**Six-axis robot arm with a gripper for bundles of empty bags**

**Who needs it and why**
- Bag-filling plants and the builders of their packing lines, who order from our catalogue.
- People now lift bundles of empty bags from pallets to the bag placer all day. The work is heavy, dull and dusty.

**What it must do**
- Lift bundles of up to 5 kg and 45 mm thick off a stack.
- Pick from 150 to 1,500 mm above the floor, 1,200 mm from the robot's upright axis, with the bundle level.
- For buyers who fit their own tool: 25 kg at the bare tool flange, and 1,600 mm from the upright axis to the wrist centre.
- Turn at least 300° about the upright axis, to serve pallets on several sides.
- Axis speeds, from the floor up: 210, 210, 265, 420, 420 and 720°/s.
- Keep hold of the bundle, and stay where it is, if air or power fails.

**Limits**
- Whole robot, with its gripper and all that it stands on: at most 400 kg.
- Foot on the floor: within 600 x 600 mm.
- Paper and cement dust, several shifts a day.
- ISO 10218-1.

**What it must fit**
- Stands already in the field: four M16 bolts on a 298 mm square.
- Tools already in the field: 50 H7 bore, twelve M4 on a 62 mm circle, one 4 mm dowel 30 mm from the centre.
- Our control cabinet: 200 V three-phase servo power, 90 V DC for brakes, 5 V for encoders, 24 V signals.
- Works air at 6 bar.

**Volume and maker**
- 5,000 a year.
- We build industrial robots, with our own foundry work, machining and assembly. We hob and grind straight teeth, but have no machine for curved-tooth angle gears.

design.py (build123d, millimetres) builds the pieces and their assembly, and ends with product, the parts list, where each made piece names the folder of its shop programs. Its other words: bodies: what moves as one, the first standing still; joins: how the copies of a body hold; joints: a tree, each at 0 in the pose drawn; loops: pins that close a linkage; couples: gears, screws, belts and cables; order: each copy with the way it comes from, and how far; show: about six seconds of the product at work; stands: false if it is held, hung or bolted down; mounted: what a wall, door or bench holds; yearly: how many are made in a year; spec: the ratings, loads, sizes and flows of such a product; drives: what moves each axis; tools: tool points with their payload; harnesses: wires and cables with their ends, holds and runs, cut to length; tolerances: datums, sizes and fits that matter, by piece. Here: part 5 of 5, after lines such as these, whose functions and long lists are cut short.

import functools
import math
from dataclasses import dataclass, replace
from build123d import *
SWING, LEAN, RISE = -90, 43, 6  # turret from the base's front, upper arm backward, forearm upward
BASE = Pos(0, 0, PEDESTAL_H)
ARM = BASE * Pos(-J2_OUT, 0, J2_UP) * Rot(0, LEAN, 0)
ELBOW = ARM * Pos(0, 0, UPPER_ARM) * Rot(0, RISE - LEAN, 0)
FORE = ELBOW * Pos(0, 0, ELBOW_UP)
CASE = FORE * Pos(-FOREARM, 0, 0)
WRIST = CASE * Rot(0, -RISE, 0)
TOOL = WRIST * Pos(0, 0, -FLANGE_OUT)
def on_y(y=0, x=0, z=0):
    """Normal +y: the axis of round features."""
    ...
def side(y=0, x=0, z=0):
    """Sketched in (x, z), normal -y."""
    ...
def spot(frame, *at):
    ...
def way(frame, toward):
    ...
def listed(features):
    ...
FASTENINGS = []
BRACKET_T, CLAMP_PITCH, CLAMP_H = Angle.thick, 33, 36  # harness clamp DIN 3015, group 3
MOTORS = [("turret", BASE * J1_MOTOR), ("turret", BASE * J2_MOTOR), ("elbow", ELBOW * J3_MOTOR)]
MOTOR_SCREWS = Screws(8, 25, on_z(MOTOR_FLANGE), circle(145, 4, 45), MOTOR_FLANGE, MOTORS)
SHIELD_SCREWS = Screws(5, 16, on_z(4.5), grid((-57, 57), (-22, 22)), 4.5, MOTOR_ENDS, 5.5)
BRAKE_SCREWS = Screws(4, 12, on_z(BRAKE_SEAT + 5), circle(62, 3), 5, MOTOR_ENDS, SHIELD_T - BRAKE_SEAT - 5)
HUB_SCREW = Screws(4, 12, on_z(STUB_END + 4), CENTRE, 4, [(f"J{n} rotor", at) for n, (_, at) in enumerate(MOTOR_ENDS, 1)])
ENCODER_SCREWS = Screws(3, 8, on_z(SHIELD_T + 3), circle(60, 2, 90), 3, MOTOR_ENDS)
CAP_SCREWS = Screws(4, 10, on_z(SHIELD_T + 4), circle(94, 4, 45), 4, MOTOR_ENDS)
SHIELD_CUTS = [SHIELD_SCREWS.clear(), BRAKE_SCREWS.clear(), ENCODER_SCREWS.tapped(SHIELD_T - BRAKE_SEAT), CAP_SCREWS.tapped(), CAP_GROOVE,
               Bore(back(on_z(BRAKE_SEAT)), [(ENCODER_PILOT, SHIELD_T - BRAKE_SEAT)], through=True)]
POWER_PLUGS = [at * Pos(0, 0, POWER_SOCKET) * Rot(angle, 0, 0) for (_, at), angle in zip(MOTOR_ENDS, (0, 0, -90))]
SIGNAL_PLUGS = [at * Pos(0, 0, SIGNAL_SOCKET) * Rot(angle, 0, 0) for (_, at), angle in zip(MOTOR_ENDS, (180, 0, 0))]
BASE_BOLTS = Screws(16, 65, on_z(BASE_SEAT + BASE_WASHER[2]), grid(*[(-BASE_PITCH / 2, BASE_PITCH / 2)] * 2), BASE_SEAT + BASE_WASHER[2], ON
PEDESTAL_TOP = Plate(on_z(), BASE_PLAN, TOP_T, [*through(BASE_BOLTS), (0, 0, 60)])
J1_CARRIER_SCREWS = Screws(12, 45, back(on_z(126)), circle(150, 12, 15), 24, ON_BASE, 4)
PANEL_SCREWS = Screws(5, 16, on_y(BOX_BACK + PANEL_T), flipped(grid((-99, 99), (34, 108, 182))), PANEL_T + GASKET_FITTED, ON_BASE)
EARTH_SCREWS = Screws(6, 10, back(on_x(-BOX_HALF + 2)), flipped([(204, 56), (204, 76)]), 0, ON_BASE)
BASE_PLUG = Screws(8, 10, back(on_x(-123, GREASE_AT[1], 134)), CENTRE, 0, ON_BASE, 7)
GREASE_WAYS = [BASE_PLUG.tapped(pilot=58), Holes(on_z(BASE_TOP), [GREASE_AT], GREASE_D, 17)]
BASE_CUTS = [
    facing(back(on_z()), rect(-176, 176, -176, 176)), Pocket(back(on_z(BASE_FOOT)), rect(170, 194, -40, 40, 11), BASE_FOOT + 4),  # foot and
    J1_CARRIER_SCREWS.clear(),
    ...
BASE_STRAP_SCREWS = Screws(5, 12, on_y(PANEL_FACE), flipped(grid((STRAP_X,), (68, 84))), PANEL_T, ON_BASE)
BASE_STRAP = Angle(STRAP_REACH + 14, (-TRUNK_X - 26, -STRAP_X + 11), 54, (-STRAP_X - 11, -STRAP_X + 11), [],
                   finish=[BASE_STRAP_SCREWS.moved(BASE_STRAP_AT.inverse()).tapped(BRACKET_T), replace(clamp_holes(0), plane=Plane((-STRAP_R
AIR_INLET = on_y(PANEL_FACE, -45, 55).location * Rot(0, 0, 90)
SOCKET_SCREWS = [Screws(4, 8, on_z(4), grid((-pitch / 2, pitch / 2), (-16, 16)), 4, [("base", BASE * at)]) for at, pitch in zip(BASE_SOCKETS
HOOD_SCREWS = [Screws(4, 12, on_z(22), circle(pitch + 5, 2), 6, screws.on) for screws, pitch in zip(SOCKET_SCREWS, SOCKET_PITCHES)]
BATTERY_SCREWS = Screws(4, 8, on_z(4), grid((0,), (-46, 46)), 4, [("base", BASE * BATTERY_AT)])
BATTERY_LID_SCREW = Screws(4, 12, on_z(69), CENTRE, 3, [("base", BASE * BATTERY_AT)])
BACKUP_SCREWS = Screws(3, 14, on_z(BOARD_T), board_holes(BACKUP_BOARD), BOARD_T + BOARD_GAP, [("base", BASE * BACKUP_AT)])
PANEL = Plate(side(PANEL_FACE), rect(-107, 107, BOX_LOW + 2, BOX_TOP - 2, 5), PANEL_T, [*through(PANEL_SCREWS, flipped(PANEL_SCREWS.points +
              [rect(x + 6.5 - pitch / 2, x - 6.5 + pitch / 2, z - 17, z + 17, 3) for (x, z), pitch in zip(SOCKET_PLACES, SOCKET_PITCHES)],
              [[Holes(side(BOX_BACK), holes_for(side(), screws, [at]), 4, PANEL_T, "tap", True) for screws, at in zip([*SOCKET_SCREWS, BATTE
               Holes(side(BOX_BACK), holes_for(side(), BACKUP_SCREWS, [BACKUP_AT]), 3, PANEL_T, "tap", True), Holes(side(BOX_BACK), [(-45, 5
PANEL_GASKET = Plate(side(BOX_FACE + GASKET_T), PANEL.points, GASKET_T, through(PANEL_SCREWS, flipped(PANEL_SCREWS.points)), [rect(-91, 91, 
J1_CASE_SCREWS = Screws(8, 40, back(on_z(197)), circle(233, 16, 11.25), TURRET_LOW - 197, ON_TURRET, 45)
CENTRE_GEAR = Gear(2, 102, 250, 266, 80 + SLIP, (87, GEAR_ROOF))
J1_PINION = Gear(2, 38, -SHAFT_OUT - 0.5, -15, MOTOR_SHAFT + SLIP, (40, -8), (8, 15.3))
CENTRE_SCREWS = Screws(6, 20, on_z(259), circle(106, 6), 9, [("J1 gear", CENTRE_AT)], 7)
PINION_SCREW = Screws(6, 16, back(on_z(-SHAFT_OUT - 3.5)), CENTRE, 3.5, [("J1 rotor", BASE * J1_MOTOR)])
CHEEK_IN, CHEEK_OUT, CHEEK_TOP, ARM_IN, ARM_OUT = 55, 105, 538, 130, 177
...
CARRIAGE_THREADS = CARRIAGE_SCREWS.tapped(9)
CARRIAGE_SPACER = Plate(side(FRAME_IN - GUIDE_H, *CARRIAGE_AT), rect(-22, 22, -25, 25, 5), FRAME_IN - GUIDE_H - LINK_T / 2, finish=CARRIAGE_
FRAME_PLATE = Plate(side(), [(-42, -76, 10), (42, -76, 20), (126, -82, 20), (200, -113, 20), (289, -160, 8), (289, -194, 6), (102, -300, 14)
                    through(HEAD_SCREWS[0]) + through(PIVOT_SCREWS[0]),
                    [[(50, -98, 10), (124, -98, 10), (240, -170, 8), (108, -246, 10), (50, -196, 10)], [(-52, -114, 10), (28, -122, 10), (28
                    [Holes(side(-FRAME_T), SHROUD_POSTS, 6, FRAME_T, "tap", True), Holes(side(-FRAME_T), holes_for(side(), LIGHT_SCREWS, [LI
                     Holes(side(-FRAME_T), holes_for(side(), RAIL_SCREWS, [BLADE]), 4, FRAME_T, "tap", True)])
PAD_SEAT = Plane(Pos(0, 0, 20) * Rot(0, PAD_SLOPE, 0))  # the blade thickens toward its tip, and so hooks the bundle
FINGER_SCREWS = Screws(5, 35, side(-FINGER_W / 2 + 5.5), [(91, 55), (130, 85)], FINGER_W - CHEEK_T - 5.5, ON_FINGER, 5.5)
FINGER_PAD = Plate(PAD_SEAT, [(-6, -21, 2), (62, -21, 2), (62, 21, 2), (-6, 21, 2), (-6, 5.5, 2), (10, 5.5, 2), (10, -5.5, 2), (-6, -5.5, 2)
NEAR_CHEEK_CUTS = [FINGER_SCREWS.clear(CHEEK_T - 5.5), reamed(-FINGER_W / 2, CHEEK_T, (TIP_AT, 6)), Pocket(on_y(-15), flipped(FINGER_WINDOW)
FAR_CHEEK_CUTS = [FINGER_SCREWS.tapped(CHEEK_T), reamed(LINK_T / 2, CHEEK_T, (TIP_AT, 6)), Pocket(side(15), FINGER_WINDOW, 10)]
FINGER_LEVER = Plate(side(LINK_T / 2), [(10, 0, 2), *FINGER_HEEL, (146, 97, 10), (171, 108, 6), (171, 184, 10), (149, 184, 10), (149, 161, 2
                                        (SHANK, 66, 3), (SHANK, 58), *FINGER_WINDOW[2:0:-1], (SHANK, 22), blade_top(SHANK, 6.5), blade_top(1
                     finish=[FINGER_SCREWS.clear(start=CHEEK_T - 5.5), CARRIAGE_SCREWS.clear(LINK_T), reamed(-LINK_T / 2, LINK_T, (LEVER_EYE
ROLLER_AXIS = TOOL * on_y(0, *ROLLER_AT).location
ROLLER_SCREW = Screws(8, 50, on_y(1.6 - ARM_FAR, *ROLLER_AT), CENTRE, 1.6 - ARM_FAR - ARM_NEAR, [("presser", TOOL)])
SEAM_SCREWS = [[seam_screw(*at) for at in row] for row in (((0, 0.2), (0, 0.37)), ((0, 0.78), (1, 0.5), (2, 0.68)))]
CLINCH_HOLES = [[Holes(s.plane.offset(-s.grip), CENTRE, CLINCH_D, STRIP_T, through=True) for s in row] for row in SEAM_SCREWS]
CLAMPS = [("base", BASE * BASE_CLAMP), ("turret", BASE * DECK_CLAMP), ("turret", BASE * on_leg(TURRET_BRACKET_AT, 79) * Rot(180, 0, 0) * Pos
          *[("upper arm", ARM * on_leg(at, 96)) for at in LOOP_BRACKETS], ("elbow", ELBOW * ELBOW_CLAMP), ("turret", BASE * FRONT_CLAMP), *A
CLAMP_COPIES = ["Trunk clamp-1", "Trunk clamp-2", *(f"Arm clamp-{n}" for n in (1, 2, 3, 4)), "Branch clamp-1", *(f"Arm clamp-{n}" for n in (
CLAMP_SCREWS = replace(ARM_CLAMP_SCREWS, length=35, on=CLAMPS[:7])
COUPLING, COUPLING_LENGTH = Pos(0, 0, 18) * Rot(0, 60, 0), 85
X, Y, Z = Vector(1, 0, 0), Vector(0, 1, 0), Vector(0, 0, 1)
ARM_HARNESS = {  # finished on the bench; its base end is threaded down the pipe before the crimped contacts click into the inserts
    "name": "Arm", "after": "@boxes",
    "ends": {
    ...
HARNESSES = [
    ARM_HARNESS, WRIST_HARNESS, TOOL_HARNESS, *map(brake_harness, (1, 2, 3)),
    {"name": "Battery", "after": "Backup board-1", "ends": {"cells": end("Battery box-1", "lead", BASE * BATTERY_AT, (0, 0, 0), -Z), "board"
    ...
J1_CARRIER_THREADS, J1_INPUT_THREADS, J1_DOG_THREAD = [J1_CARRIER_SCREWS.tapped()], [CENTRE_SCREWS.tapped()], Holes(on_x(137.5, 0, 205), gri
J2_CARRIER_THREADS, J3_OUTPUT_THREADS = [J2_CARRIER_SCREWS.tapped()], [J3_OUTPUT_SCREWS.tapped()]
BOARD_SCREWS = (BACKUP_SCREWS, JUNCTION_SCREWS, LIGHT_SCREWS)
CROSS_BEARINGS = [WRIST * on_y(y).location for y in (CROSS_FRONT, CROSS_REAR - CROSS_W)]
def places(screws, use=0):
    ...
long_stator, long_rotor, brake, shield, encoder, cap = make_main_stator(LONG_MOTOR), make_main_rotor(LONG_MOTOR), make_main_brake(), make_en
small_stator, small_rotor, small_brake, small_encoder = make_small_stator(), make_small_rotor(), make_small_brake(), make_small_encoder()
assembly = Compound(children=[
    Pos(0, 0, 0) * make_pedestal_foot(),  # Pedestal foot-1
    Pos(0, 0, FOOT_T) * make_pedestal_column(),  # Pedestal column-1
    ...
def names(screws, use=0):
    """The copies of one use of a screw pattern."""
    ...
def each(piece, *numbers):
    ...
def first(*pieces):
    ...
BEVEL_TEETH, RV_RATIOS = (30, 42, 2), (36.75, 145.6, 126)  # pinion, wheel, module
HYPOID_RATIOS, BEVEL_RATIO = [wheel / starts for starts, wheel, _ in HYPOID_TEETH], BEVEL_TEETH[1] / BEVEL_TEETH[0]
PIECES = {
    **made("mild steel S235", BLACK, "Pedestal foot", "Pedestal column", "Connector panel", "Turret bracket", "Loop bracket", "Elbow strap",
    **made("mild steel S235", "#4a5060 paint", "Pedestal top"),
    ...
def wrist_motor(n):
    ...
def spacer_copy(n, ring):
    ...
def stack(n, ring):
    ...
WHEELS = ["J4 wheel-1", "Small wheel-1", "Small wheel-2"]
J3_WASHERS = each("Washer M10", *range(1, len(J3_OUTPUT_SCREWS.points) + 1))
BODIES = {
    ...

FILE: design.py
    "tool": [*first("Tool flange", "J6 bearing inner", "Bevel wheel", "Flange nut", "Conduit holder", "Key 4x14", "Dowel 4x10", "Tool adapter", "Tool head", "Tool bush", "Clamping knob", "Light board", "Near shroud", "Far shroud"),
             *each("Dowel 5x24", 3, 4), *each("Frame plate", 1, 2), *each("Pivot shaft", 1, 2), *each("Foot shaft", 1, 2), *each("Foot bush", 1, 2),
             *first("Long bush", "Short bush", "Long foot bush", "Short foot bush", "Guide rail"), *first("Nose strip", "Tail strip"),
             *each("Shroud spacer", 1, 2, 3, 4), *each("Shroud washer", 1, 2, 3, 4), *each("Seam washer", *range(1, 6)), *each("Clinch nut", *range(1, 6)), *each("Board spacer", 9, 10, 11, 12)],
    "conduit end": first("Conduit sleeve"),
    "J1 gear": first("Centre gear", "J1 reducer input", "Centre bearing inner"),
    "J1 rotor": first("Long motor rotor", "Brake hub", "Encoder hub", "J1 pinion", "End washer"),
    "J2 rotor": ["Long motor rotor-2", "Brake hub-2", "Encoder hub-2", "J2 reducer input-1"],
    "J3 rotor": ["Short motor rotor-1", "Brake hub-3", "Encoder hub-3", "J3 reducer input-1"],
    **{f"J{n + 3} rotor": [f"Wrist motor rotor-{n}", f"Small pinion-{n}"] for n in (1, 2, 3)},
    **{f"J{n + 3} pinion": [f"J{n + 3} hypoid pinion-1", *stack(n, "inner"), WHEELS[n - 1], f"Key 3x16-{n + 1}", f"Nut M8-{n}"] for n in (1, 2, 3)},
    "J5 shaft": [*first("Drive shaft", "Key 2x8", "Key 3x16"), "Small pinion-4", "Small wheel-3", *each("Shaft bearing inner", 1, 2)],
    "J6 cross shaft": [*first("Bevel pinion", "J6 hypoid wheel", "Nut M12", "Cross spacer"), *each("Cross bearing inner", 1, 2), *each("Cross shim", 1, 2)],
    "finger": first("Finger lever", "Near finger cheek", "Far finger cheek", "Finger pad", "Dowel 6x40", "Carriage spacer", "Guide carriage"),
    "tip roller": first("Tip roller"),
    "presser": first("Roller arm", "Roller sleeve", "Axle washer", "Axle nut", "Pivot bush"),
    "roller": first("Roller", "Roller tyre", "Roller clutch"),
    "finger barrel": first("Long cylinder barrel"), "finger rod": first("Long cylinder rod", "Clevis pin", "E-clip"),
    "presser barrel": first("Cylinder barrel"), "presser rod": ["Cylinder rod-1", "Clevis pin-2", "E-clip-2"],
}

for pattern, number in FASTENINGS:
    BODIES[pattern.on[number][0]] += names(pattern, number)
for clamp, (link, _) in zip(CLAMP_COPIES, CLAMPS):
    BODIES[link].append(clamp)

PRESSED = [
    *[first(*pair) for pair in (
        ("Centre bearing inner", "J1 reducer input"), ("Pipe seal", "Turret"), ("J4 front seal", "Seal ring"), ("J4 rear seal", "Elbow housing"),
        ("Chamber seal", "Chamber cover"), ("J5 seal", "Clamp ring"), ("J6 top seal", "Tilting housing"), ("J6 flange seal", "J6 cap"), ("Seal sleeve", "Forearm"),
        ("Bevel wheel", "Tool flange"), ("J6 hypoid wheel", "Bevel pinion"), ("Dowel 4x10", "Tool flange"), ("Dowel 6x40", "Far finger cheek"), ("Dust cap", "Spare socket"),
        ("Elbow bush", "Elbow housing"), ("Tool bush", "Tool head"), ("Pipe clip", "Through pipe"), ("Conduit holder", "Tool flange"))],
    *[[copy, "Through pipe-1"] for copy in each("Pipe ring", 1, 2)],
    *[[copy, "Drive shaft-1"] for copy in each("Shaft bearing inner", 1, 2)], *zip(each("Encoder seal", 1, 2, 3), each("End shield", 1, 2, 3)),
    *[[copy, f"{piece}-1"] for piece, copies in (("Wrist case", each("Dowel 5x24", 1, 2)), ("Tool head", each("Dowel 5x24", 3, 4)),
                                                 ("Elbow housing", each("Dowel 4x10", 2, 3)), ("Shaft carrier", each("Dowel 4x10", 4, 5, 6, 7))) for copy in copies],
    *[[copy, f"J{n + 3} hypoid pinion-1"] for n in (1, 2, 3) for copy in stack(n, "inner")[::2]],
    *[[copy, "Bevel pinion-1"] for copy in each("Cross bearing inner", 1, 2)], first("J5 bearing inner", "J5 hub"), first("J6 bearing inner", "Tool flange"),
    ["Cross bearing outer-1", "J5 hub-1"], ["Cross bearing outer-2", "J5 ring gear-1"],
    first("Pivot bush", "Roller arm"), first("Roller clutch", "Roller"), *zip(first("J2 buffer", "J3 buffer"), each("Stop pin", 1, 2)), first("Pipe boot", "Cable pipe"),
    *[[copy, "Upper arm-1"] for copy in each("Edge trim", 1, 2)], *zip(each("Clinch nut", *range(1, 6)), 2 * first("Nose strip") + 3 * first("Tail strip")),
    *zip(each("Key 3x16", 1, 2, 3, 4), first("Drive shaft", *(f"J{n} hypoid pinion" for n in (4, 5, 6)))), first("Key 2x8", "Drive shaft"), first("Key 4x14", "Tool flange")]
BONDED = [  # anaerobic retaining compound; the gears and hubs are keyed as well
    *zip(each("Brake hub", 1, 2, 3), [*each("Long motor rotor", 1, 2), "Short motor rotor-1"]),
    *[[f"Small pinion-{n}", f"Wrist motor rotor-{n}"] for n in (1, 2, 3)], *[[WHEELS[n], f"J{n + 4} hypoid pinion-1"] for n in range(3)],
    ["Small pinion-4", "Drive shaft-1"], ["Small wheel-3", "Drive shaft-1"], ["Shaft bearing outer-2", "Shaft carrier-1"]]
STUCK = [first("Pipe gasket", "Forearm"), first("Finger pad", "Finger lever"), first("Roller tyre", "Roller")]  # contact adhesive
STUCK += [first(strip, "Far shroud") for strip in ("Nose strip", "Tail strip")]  # elastic polyurethane adhesive
# Screws, nuts and plugs are set with threadlocker, and the flat faces of the gear cases with flange sealant
JOINS = [*[[*pair, "press"] for pair in PRESSED], *[[*pair, "glue"] for pair in BONDED + STUCK], [*first("Boot clamp", "Pipe boot"), "clamp"],
         *[["Pedestal column-1", plate, "weld"] for plate in first("Pedestal foot", "Pedestal top")]]  # MAG fillet welds


def hinge(name, on, frame, axis, span=None, moves=None, **more):
    return {"name": name, "type": "hinge", "on": on, "moves": moves or name, "at": spot(frame), "axis": way(frame, axis), **({"range": span} if span else {}), **more}


def slide(name, on, frame, axis, span):
    return {**hinge(name, on, frame, axis, span), "type": "slide"}


ELBOW_ANGLE, WRIST_ANGLE, JAWS = RISE - LEAN, -90 - RISE, ("finger", "presser")
JOINTS = [
    hinge("J1", "base", BASE * Pos(0, 0, 180), Z, [-170 - SWING, 170 - SWING], "turret"),
    hinge("J2", "turret", ARM * Pos(0, ARM_IN, 0), Y, [-160 - LEAN, 100 - LEAN], "upper arm"),
    hinge("J3", "upper arm", ELBOW * Pos(0, 50, 0), Y, [-90 - ELBOW_ANGLE, 190 - ELBOW_ANGLE], "elbow"),
    hinge("J4", "elbow", FORE * Pos(-239, 0, 0), X, [-200, 200], "forearm"),
    hinge("J5", "forearm", CASE * Pos(0, 62, 0), Y, [-140 - WRIST_ANGLE, 140 - WRIST_ANGLE], "wrist", after={"J6": 90, "conduit end": CONDUIT_TRAVEL}),  # at its limits the gripper lies crosswise, and the conduit is drawn out
    hinge("J6", "wrist", WRIST * Pos(0, 0, -55), Z, [-270, 270], "tool"),
    {**slide("conduit end", "elbow", FORE * Pos(GLIDE_REAR - GLIDE_LENGTH / 2, 0, 0), -X, [0, CONDUIT_TRAVEL]), "holds_by": "load"},  # the conduit draws and pushes it; the pipe turns round it
    hinge("J1 gear", "turret", BASE * Pos(0, 0, 273), Z),
    *[hinge(f"J{n + 1} rotor", link, at, Z) for n, (link, at) in enumerate(MOTORS + SMALL_MOTORS)],
    *[hinge(f"J{n + 4} pinion", link, at * Pos(0, 0, FIRST_BEARING), Z) for n, ((link, _), at) in enumerate(zip(SMALL_MOTORS, PINIONS))],
    hinge("J5 shaft", "forearm", SHAFT_AT, Z),
    hinge("J6 cross shaft", "wrist", CROSS_BEARINGS[1], Z),
    slide("finger", "tool", FINGER * side(FRAME_IN - 10, *CARRIAGE_AT).location, -X, [0, 131.5]),  # the cylinders' ends stop both jaws
    hinge("presser", "tool", TOOL * on_y(LINK_Y[1], *ROLLER_PIVOT).location, Z, [-36.2, 0]),
    hinge("tip roller", "finger", FINGER * on_y(0, *TIP_AT).location, Z),
    hinge("roller", "presser", ROLLER_AXIS, Z, holds_by=first("Roller clutch", "Roller sleeve")),
    *[hinge(f"{link} barrel", "tool", at, Y, span) for link, at, span in zip(JAWS, CYLINDERS, ([-1, 8], [-3, 3]))],
    *[slide(f"{link} rod", f"{link} barrel", at * Pos(90 + stroke, 0, 0), X, [-stroke, 0]) for link, at, stroke in zip(JAWS, CYLINDERS, STROKES)]]


def geared(follows, drive, ratio, follower, driver, unit=False):
    return {"follows": follows, "drive": drive, "ratio": ratio, "between": [follower, driver], **({"unit": True} if unit else {})}


STAGE = -SMALL_WHEEL.teeth / SMALL_PINION.teeth
COUPLES = [
    geared("J1 gear", "J1", RV_RATIOS[0], "J1 reducer input-1", "J1 reducer carrier-1", True),
    geared("J1 rotor", "J1 gear", -CENTRE_GEAR.teeth / J1_PINION.teeth, "J1 pinion-1", "Centre gear-1"),
    geared("J2 rotor", "J2", 1 - RV_RATIOS[1], "J2 reducer input-1", "J2 reducer case-1", True),
    geared("J3 rotor", "J3", RV_RATIOS[2], "J3 reducer input-1", "J3 reducer output-1", True),
    geared("J4 pinion", "J4", HYPOID_RATIOS[0], "J4 hypoid pinion-1", "J4 ring gear-1", True),
    geared("J4 rotor", "J4 pinion", -J4_WHEEL.teeth / SMALL_PINION.teeth, "Small pinion-1", "J4 wheel-1"),
    geared("J5 pinion", "J5", HYPOID_RATIOS[1], "J5 hypoid pinion-1", "J5 ring gear-1", True),
    geared("J5 shaft", "J5 pinion", STAGE, "Small pinion-4", "Small wheel-1"),
    geared("J5 rotor", "J5 shaft", STAGE, "Small pinion-2", "Small wheel-3"),
    geared("J6 cross shaft", "J6", BEVEL_RATIO, "Bevel pinion-1", "Bevel wheel-1", True),
    geared("J6 pinion", "J6 cross shaft", HYPOID_RATIOS[2], "J6 hypoid pinion-1", "J6 hypoid wheel-1", True),
    geared("J6 rotor", "J6 pinion", STAGE, "Small pinion-3", "Small wheel-2")]


def put(copies, frame=None, toward=None, travel=60):
    return {"put": [copies] if isinstance(copies, str) else copies, **({"from": way(frame, toward), "travel": travel} if frame is not None else {})}


def lead(copies, frame, *moves):
    return {"put": copies, "path": [way(frame, move) for move in moves]}


def screw(pattern, use=0):
    return put(names(pattern, use), places(pattern, use)[0], Z, pattern.length + pattern.sunk + 5)


def group(name, *steps):
    return {"group": name, "steps": list(steps)}


def rings(piece, n=1):
    return [f"{piece} inner-{n}", f"{piece} outer-{n}"]


def main_motor(n, size, copy, *more):
    at = MOTORS[n - 1][1]
    return [group(f"shield {n}", put(f"End shield-{n}"), put(f"Encoder seal-{n}", at, Z), put([f"Motor brake-{n}", f"Brake hub-{n}"], at, -Z), screw(BRAKE_SCREWS, n - 1)),
            group(f"motor {n}", put([f"{size} motor stator-{copy}", f"{size} motor rotor-{copy}"]), put(f"Shield O-ring-{n}", at, Z), put(f"@shield {n}", at, Z, 70), screw(SHIELD_SCREWS, n - 1),
                  put([f"Encoder-{n}", f"Encoder hub-{n}"], at, Z), screw(HUB_SCREW, n - 1), screw(ENCODER_SCREWS, n - 1),
                  put(f"Cap O-ring-{n}", at, Z), put(f"Encoder cap-{n}", at, Z), screw(CAP_SCREWS, n - 1), put(f"Plug O-ring-{n}", at, X), *more)]


def mount_motor(n):
    at = MOTORS[n - 1][1]
    return [put(f"Motor O-ring-{n}", at, Z), put(f"@motor {n}", at, Z, 260), screw(MOTOR_SCREWS, n - 1)]


def pinion_stack(n):
    at = PINIONS[n - 1]
    return group(f"pinion {n}", put(f"J{n + 3} hypoid pinion-1"), put(rings("Pinion bearing", 2 * n - 1), at, Z, 150), put([spacer_copy(n, "inner"), spacer_copy(n, "outer")], at, Z, 150),
                 put(rings("Pinion bearing", 2 * n), at, Z), put(f"Key 3x16-{n + 1}", at, X))


def mount_pinion(n):
    return [put(copy, PINIONS[n - 1], Z, 230) for copy in (f"Pinion shim-{n}", f"@pinion {n}", f"Lock ring-{n}", WHEELS[n - 1], f"Nut M8-{n}")]


def small_motor(n):
    return group(f"wrist motor {n}", put([*wrist_motor(n), f"Wrist motor rotor-{n}"]), put(f"Small pinion-{n}", SMALL_ROTORS[n - 1], -Z))


def mount_small_motor(n):
    return [put(copy, SMALL_ROTORS[n - 1], Z) for copy in (f"Wrist motor O-ring-{n}", f"@wrist motor {n}")]


def mount_clamp(n):
    return [put(CLAMP_COPIES[n - 1], CLAMPS[n - 1][1], Z, CLAMP_H + 4), screw(CLAMP_SCREWS, n - 1) if n < 8 else screw(ARM_CLAMP_SCREWS, n - 8)]


def mount_board(n, piece):
    at = BOARD_SCREWS[n].on[0][1]
    return [put(each("Board spacer", *range(4 * n + 1, 4 * n + 5)), at, Z, 90), put(f"{piece}-1", at, Z, 90), screw(BOARD_SCREWS[n])]


ORDER = [
    put("Pedestal foot-1"), put("Pedestal column-1", BASE, Z), put("Pedestal top-1", BASE, Z),
    group("J1 reducer", put(first("J1 reducer carrier", "J1 reducer case", "J1 reducer input")), put("Centre gear-1", BASE, Z), screw(CENTRE_SCREWS), put(rings("Centre bearing"), BASE, Z),
          put("O-ring 215x2-1", BASE, Z, 90), put(first("O-ring 86x2", "O-ring 10x2"), BASE, -Z)),
    group("J2 reducer", put(first("J2 reducer carrier", "J2 reducer case", "J2 reducer input")), put("O-ring 96x2-1", ARM, -Y, 80), put("O-ring 188x2-1", ARM, Y)),
    group("J3 reducer", put(first("J3 reducer case", "J3 reducer output", "J3 reducer input")), put("O-ring 134x2-1", ARM, -Y), put("O-ring 56x2-1", ARM, Y)),
    group("turret", put("Turret-1"), put("Pipe seal-1", BASE, -Z, 90)),
    group("swing unit", put("@J1 reducer"), put("@turret", BASE, Z, 100), screw(J1_CASE_SCREWS), put("Cable pipe-1", BASE, -Z, 170), put("Base-1", BASE, -Z, 100), screw(J1_CARRIER_SCREWS)),
    put("@swing unit", BASE, Z),
    *[lead([copy], BASE, rise * Z, Vector(*corner)) for k, corner in enumerate(BASE_BOLTS.points) for copy, rise in ((f"Washer M16-{k + 1}", 10), (names(BASE_BOLTS)[k], 75), (f"Nut M16-{k + 1}", -45))],
    put("Panel gasket-1", BASE, Y), screw(EARTH_SCREWS), screw(BASE_PLUG), screw(J1_FILLER), screw(J1_OUTLET), screw(J2_NIPPLE), screw(DECK_SCREWS), put("Lifting eye-1", BASE, Z),
    put("Turret bracket-1", BASE, Y), screw(TURRET_BRACKET_SCREWS),
    group("upper arm", put("Upper arm-1"), put("@J2 reducer", ARM, -Y, 90), screw(J2_CASE_SCREWS), put("Stop pin-1", ARM, -Y), screw(BUFFER_SCREW), put("J2 buffer-1", ARM, -Y), screw(ARM_EARTH)),
    put("@upper arm", ARM, Y, 120), screw(J2_CARRIER_SCREWS), put("J2 motor plate-1", BASE, -Y, 220), screw(J2_PLATE_SCREWS),
    *main_motor(2, "Long", 2), *mount_motor(2), put(names(J2_DRAW_BOLT), ARM, Y, 140), screw(HUB_PLUGS[0]),
    *main_motor(1, "Long", 1, put("J1 pinion-1", BASE, -Z), put("End washer-1", BASE, -Z), screw(PINION_SCREW)), *mount_motor(1),
    pinion_stack(1), small_motor(1),
    group("J4 motor", put("J4 motor plate-1"), *mount_small_motor(1), screw(SMALL_SCREWS)),
    group("seal ring", put("Seal ring-1"), put("J4 front seal-1", ELBOW, -X)),
    group("chamber cover", put("Chamber cover-1"), put("Chamber seal-1", ELBOW, X)),
    group("forearm", put("Forearm-1"), put("Seal sleeve-1", FORE, X), lead(["Pipe gasket-1"], FORE, -30 * X, 160 * Y)),
    group("elbow", put("Elbow housing-1"), put(rings("J4 bearing"), ELBOW, -X), put("@seal ring", ELBOW, -X), screw(J4_RING_SCREWS), put("@forearm", ELBOW, -X),
          put("J4 shim-1", ELBOW, X, 170), put("J4 ring gear-1", ELBOW, X, 170), put(names(J4_GEAR_SCREWS), ELBOW, X, 190), put("Cable sleeve-1", ELBOW, X, 190), screw(SLEEVE_SCREWS), put("J4 rear seal-1", ELBOW, X),
          *mount_pinion(1), put(each("Dowel 4x10", 2, 3), ELBOW, -Z, 160), put("@J4 motor", ELBOW, -Z, 210),
          put(names(J4_PLATE_SCREWS), ELBOW, -Z, 160), *map(screw, ELBOW_PLUGS), screw(J3_FILLER),
          put("@J3 reducer", ELBOW, Y, 90), screw(J3_CASE_SCREWS), put("Stop pin-2", ELBOW, Y), screw(J3_BUFFER_SCREW), put("J3 buffer-1", ELBOW, Y)),
    put("@elbow", ELBOW, -Y), put(J3_WASHERS, ARM, Y), screw(J3_OUTPUT_SCREWS), *main_motor(3, "Short", 1), *mount_motor(3), put(names(J3_DRAW_BOLT), ARM, Y, 150), screw(HUB_PLUGS[1]),
    pinion_stack(2), pinion_stack(3), small_motor(2), small_motor(3),
    group("flange", put("Tool flange-1"), put(rings("J6 bearing"), WRIST, Z), put("Key 4x14-1", WRIST, X), put("Bevel wheel-1", WRIST, Z), put("Flange nut-1", WRIST, Z),
          put("Conduit holder-1", WRIST, Z), put("Dowel 4x10-1", WRIST, -Z)),
    group("drive shaft", put("Drive shaft-1"), put(rings("Shaft bearing"), SHAFT_AT, -Z), put(rings("Shaft bearing", 2), SHAFT_AT, Z), put(first("Key 2x8", "Key 3x16"), SHAFT_AT, X),
          put("Small pinion-4", SHAFT_AT, -Z)),
    group("carrier", put("Shaft carrier-1"), put(each("Dowel 4x10", 4, 5), CASE, -X), put(each("Dowel 4x10", 6, 7), CASE, X)),
    group("wrist drive", put("Wrist motor plate-1"), *mount_small_motor(3), screw(SMALL_SCREWS, 1), put("@drive shaft", CASE, X, 160), put("@carrier", CASE, X, 170), screw(CARRIER_SCREWS),
          put("Small wheel-3", CASE, X), put("Carrier lid-1", CASE, X), *mount_small_motor(2), screw(J5_MOTOR_SCREWS)),
    group("cross shaft", put("Bevel pinion-1"), put("Cross shim-1", CASE, Y)),
    group("J5 unit", put("J5 hub-1"), put(rings("J5 bearing"), CASE, Y), put("J5 shim-1", CASE, Y), put("J5 ring gear-1", CASE, Y), put(names(J5_GEAR_SCREWS), CASE, Y),
          put(rings("Cross bearing"), CASE, -Y), put("Cross spacer-1", CASE, Y), put(rings("Cross bearing", 2), CASE, Y), put("@cross shaft", CASE, -Y, 80), put("Cross shim-2", CASE, Y),
          put("J6 hypoid wheel-1", CASE, Y), put("Nut M12-1", CASE, Y)),
    group("clamp ring", put("Clamp ring-1"), put("J5 seal-1", CASE, -Y)),
    group("wrist", put("Wrist case-1"), put("@J5 unit", CASE, -Y, 80), put("@clamp ring", CASE, -Y), screw(CLAMP_RING_SCREWS),
          *mount_pinion(2), *mount_pinion(3), put("Wrist cover-1", CASE, Y), screw(WRIST_COVER_SCREWS), screw(CASE_PLUG), screw(WRIST_FILLER),
          put("O-ring 72x2-1", CASE, -Y), put("Tilting housing-1", CASE, -Y), screw(TILT_SCREWS), put("J6 top seal-1", WRIST, -Z, 80), put("@flange", WRIST, -Z, 80), put("J6 cap-1", WRIST, -Z), screw(J6_CAP_SCREWS),
          put("J6 flange seal-1", WRIST, -Z), screw(J6_PLUG), screw(GUIDE_SCREWS), put(each("Dowel 5x24", 1, 2), CASE, X), put("@wrist drive", CASE, X)),
    put("@wrist", CASE, -X, 320), lead(names(WRIST_SCREWS)[:4], CASE, -40 * X, -150 * Y), lead(names(WRIST_SCREWS)[4:], CASE, -40 * X, 100 * Y),
    group("pipe", put("Through pipe-1"), put("Pipe clip-1", FORE, X), put("Pipe ring-1", FORE, -X, 140), put("Conduit sleeve-1", FORE, X, 60), put("Pipe ring-2", FORE, X)),
    put("@pipe", ELBOW, X, 320), put(names(PIPE_SCREW), FORE, Y), put("Elbow bush-1", ELBOW, -Y), put("@chamber cover", ELBOW, X), screw(CHAMBER_SCREWS),
    *[step for n in (1, 2) for step in (put(f"Loop bracket-{n}", ARM, Y), screw(LOOP_SCREWS, n - 1))],
    put("Elbow strap-1", ELBOW, -X), screw(STRAP_SCREWS),
    group("elbow panel", put("Elbow panel-1"), put(["Spare socket-1", *each("Blanking plug", 1, 2)], ELBOW, -Y), put(["Socket nut-1", *each("Nut M12", 4, 5)], ELBOW, Y), put("Dust cap-1", ELBOW, -Y)),
    group("boxes", put("Junction box-1"), *mount_board(1, "Junction board"), *[put(copy, ELBOW * BOX_AT * at.location, Z) for copy, at in zip(GLAND_COPIES, GLANDS)],
          put("Box bracket-1", ELBOW, -X), screw(BOX_SCREWS), put(["Valve manifold-1", *each("Valve", 1, 2, 3, 4), *each("Valve button", 1, 2, 3, 4, 5)], ELBOW, -X), screw(VALVE_SCREWS), put("Check valve-1", ELBOW, -Z, 12)),
    put("@boxes", ELBOW, X, 150), screw(SHELF_SCREWS),
    *[put(f"Power plug-{n}", POWER_PLUGS[n - 1], X, 14) for n in (1, 2, 3)], *[put(f"Encoder plug-{n}", SIGNAL_PLUGS[n - 1], X, 20) for n in (1, 2, 3)],
    put("@elbow panel", ELBOW, -Y), screw(SIDE_PANEL_SCREWS),
    put("Pipe boot-1", BASE, Z, 25), lead(["Boot clamp-1"], BASE, 32 * Z, 300 * X + 25 * Y),
    put(each("Edge trim", 1, 2), ARM * ARM_CROWN.location, Z), *[step for n in range(2, 11) for step in mount_clamp(n)],
    put("Tool adapter-1", TOOL, -Z), screw(ADAPTER_SCREWS),
    group("finger", put("Far finger cheek-1"), put(first("Finger lever", "Tip roller"), TOOL, -Y), put("Near finger cheek-1", TOOL, -Y), screw(FINGER_SCREWS), put("Dowel 6x40-1", TOOL, -Y),
          put("Finger pad-1", FINGER, Z - X), put(first("Long cylinder barrel", "Long cylinder rod"), EYES[0], -X), put("Clevis pin-1", TOOL, -Y), put("E-clip-1", EYES[0], -X, 20)),
    group("roller", put("Roller-1"), put("Roller tyre-1", TOOL, Y), put(first("Roller clutch", "Roller sleeve"), TOOL, Y)),
    group("presser", put("Roller arm-1"), put("Pivot bush-1", TOOL, Y), put("@roller", TOOL, Y), put("Axle washer-1", TOOL, Y), screw(ROLLER_SCREW), put("Axle nut-1", TOOL, -Y),
          put(first("Cylinder barrel", "Cylinder rod"), EYES[1], -X), put("Clevis pin-2", TOOL, Y), put("E-clip-2", EYES[1], -X, 20)),
    group("head", put("Tool head-1"), put("Tool bush-1", TOOL, -Z), put(each("Dowel 5x24", 3, 4), TOOL, Z)),
    group("gripper", put("Frame plate-2"), put("@head", TOOL, -Y), put([*each("Pivot shaft", 1, 2), *each("Foot shaft", 1, 2)], TOOL, -Y), screw(HEAD_SCREWS[1]), screw(PIVOT_SCREWS[1]), *mount_board(2, "Light board"),
          put(first("Guide rail", "Guide carriage"), TOOL, -Y), put(names(RAIL_SCREWS)[:3], TOOL, -Y), {**put(names(RAIL_SCREWS)[3], TOOL, -Y), "aside": {"Guide carriage-1": way(FINGER, -60 * X)}},
          put(first("Foot bush", "Long foot bush", "Long bush", "Carriage spacer"), TOOL, -Y, 80),
          put("@finger", TOOL, -Y, 80), screw(CARRIAGE_SCREWS), put("@presser", TOOL, -Y, 80), put(["Foot bush-2", "Short foot bush-1", "Short bush-1"], TOOL, -Y),
          put("Frame plate-1", TOOL, -Y), screw(HEAD_SCREWS[0]), screw(PIVOT_SCREWS[0])),
    put("@gripper", TOOL, -Z), screw(NECK_SCREW),
    group("panel", put("Connector panel-1"), put(first("Power socket", "Base socket", "Battery box", "Air union"), BASE, Y), *map(screw, SOCKET_SCREWS), screw(BATTERY_SCREWS),
          put("Nut M12-2", BASE, -Y), *mount_board(0, "Backup board"), put("Base strap-1", BASE, -Y), screw(BASE_STRAP_SCREWS), *mount_clamp(1)),
    put("@panel", BASE, Y, 200), screw(PANEL_SCREWS), put(first("Power hood", "Cable hood"), BASE, Y), *map(screw, HOOD_SCREWS),
    group("bay cover", put("Bay cover-1"), put("Air union-2", ELBOW * AIR_OUTLET, Z), put("Nut M12-3", ELBOW * AIR_OUTLET, -Z)), put("@bay cover", ELBOW, -X - Z), screw(BAY_SCREWS),
    put("Hatch cover-1", FORE, Y), screw(HATCH_SCREWS),
    put("Arm cover-1", ARM, Y), screw(ARM_COVER_SCREWS), put("Elbow cover-1", ELBOW, -Y, 120), screw(ELBOW_COVER_SCREWS), put("Junction lid-1", ELBOW, -Y), screw(LID_SCREWS),
    *[group(strip, put(f"{strip}-1"), *(put(f"Clinch nut-{n}", TOOL * hole.plane.location, -Z, 10) for n, hole in enumerate(holes, start)))
      for strip, holes, start in zip(("Nose strip", "Tail strip"), CLINCH_HOLES, (1, 3))],
    group("far shroud", put("Far shroud-1"), put("@Nose strip", TOOL, -Y), put("@Tail strip", TOOL, -Y)),
    put(each("Shroud spacer", 2, 3, 4), TOOL, Y), put("@far shroud", TOOL, Y, 100), put(each("Shroud washer", 2, 3, 4), TOOL, Y), screw(SHROUD_SCREWS[1]),

    put("Shroud spacer-1", TOOL, -Y), put("Near shroud-1", TOOL, -Y, 100), put("Shroud washer-1", TOOL, -Y), screw(SHROUD_SCREWS[0]),
    *[step for n, s in enumerate(listed(SEAM_SCREWS), 1) for step in (put(f"Seam washer-{n}", places(s)[0], Z, 10), screw(s))], put("Clamping knob-1", TOOL, -Y),
    put(each("Cell", 1, 2, 3, 4), BASE, Y, 80), put("Battery lid-1", BASE, Y), screw(BATTERY_LID_SCREW)]


def drive(joint, fixed, moving, rated, peak, speed, **more):
    return {"joint": joint, "by": [fixed, moving], "rated": rated, "peak": peak, "speed": speed, **more}


product = {
    "name": "Six-axis industrial robot with bag-bundle gripper",
    "yearly": 5000,
    "pieces": PIECES,
    "bodies": BODIES,
    "joins": JOINS,
    "joints": JOINTS,
    "couples": COUPLES,
    "loops": [{"between": [f"{link} rod", link], "at": spot(eye), "axis": way(TOOL, Y)} for link, eye in zip(JAWS, EYES)],
    "drives": [  # J2 and J3 have the ratings of their reducers at a mean 10 rpm, twice that of the work cycle; their motors give 1470 and 600 Nm
        drive("J1", "Long motor stator-1", "Long motor rotor-1", 950, 2450, 210, brake=True),
        drive("J2", "Long motor stator-2", "Long motor rotor-2", 1380, 3000, 210, brake=True),
        drive("J3", "Short motor stator-1", "Short motor rotor-1", 465, 1020, 265, brake=True),
        drive("J4", "Wrist motor stator-1", "Wrist motor rotor-1", 62, 170, 420, brake=True),
        drive("J5", "Wrist motor stator-2", "Wrist motor rotor-2", 62, 170, 420, brake=True),
        drive("J6", "Wrist motor stator-3", "Wrist motor rotor-3", 42, 110, 720, brake=True, **{"with": "J5"}),
        drive("finger", "Long cylinder barrel-1", "Long cylinder rod-1", 205, 230, 300),
        drive("presser", "Cylinder barrel-1", "Cylinder rod-1", 27, 30, 120)],  # 247 N on the crank: a pinch of 300 N on 50 mm of bags, and more on fewer
    # One rating or the other holds, never both: the arm's at its flange, and this gripper's between its jaws, 512 from J5, where the wrist's 52 Nm set the limit.
    "tools": [{"on": "Tool flange-1", "at": spot(TOOL), "payload_kg": 25}, {"on": "Finger pad-1", "at": spot(FINGER * PAD_SEAT.location, 28, 0, FINGER_PAD.thick), "payload_kg": 5}],
    "tolerances": {"together": [["Forearm", "Wrist motor plate"], ["Wrist motor plate", "Wrist case"], ["Wrist motor plate", "Shaft carrier"], ["Shaft carrier", "Carrier lid"],
                                ["Elbow housing", "J4 motor plate"], ["Tool adapter", "Tool head"]]},  # their dowel holes are finish-reamed in pairs
    "harnesses": HARNESSES,
    "order": ORDER,
    "show": [
        {"move": {"J1": -30, "J2": -78, "J3": 52, "J5": 26 + BLADE_SLOPE}, "seconds": 1.4},
        {"move": {"finger": 131.5}, "seconds": 0.6},
        {"move": {"presser": -34, "roller": 45}, "seconds": 0.5},
        {"move": {"J1": 40, "J2": -35, "J3": 40, "J4": 35, "J5": 10, "J6": -60}, "seconds": 1.1},
        {"move": {"J1": 145, "J2": -62, "J3": 48, "J4": 0, "J5": 14 - BLADE_SLOPE, "J6": -180}, "seconds": 1.2},
        {"move": {"presser": 0}, "seconds": 0.5},
        {"move": {"finger": 0}, "seconds": 0.6},
        {"move": {"J1": 0, "J2": 0, "J3": 0, "J5": 0, "J6": 0}, "seconds": 1.5}],
    "spec": {"grams": 250000 + 72000 + 10000,  # the bare arm; pedestal, and gripper with its boxes, are estimates
             "loads": [{"on": "Finger lever-1", "newtons": 450, "way": way(FINGER, -Z), "at": spot(FINGER, 30, 0, 17)}],  # the presser's pinch
             "flows": [{"of": "air", "bar": 6, "in": spot(BASE * AIR_INLET * COUPLING, 0, 0, COUPLING_LENGTH - 3), "out": spot(ELBOW * AIR_OUTLET * COUPLING, 0, 0, COUPLING_LENGTH - 3), "bore": 3}]},
    "stands": False,
    "mounted": ["Pedestal foot-1"],
}
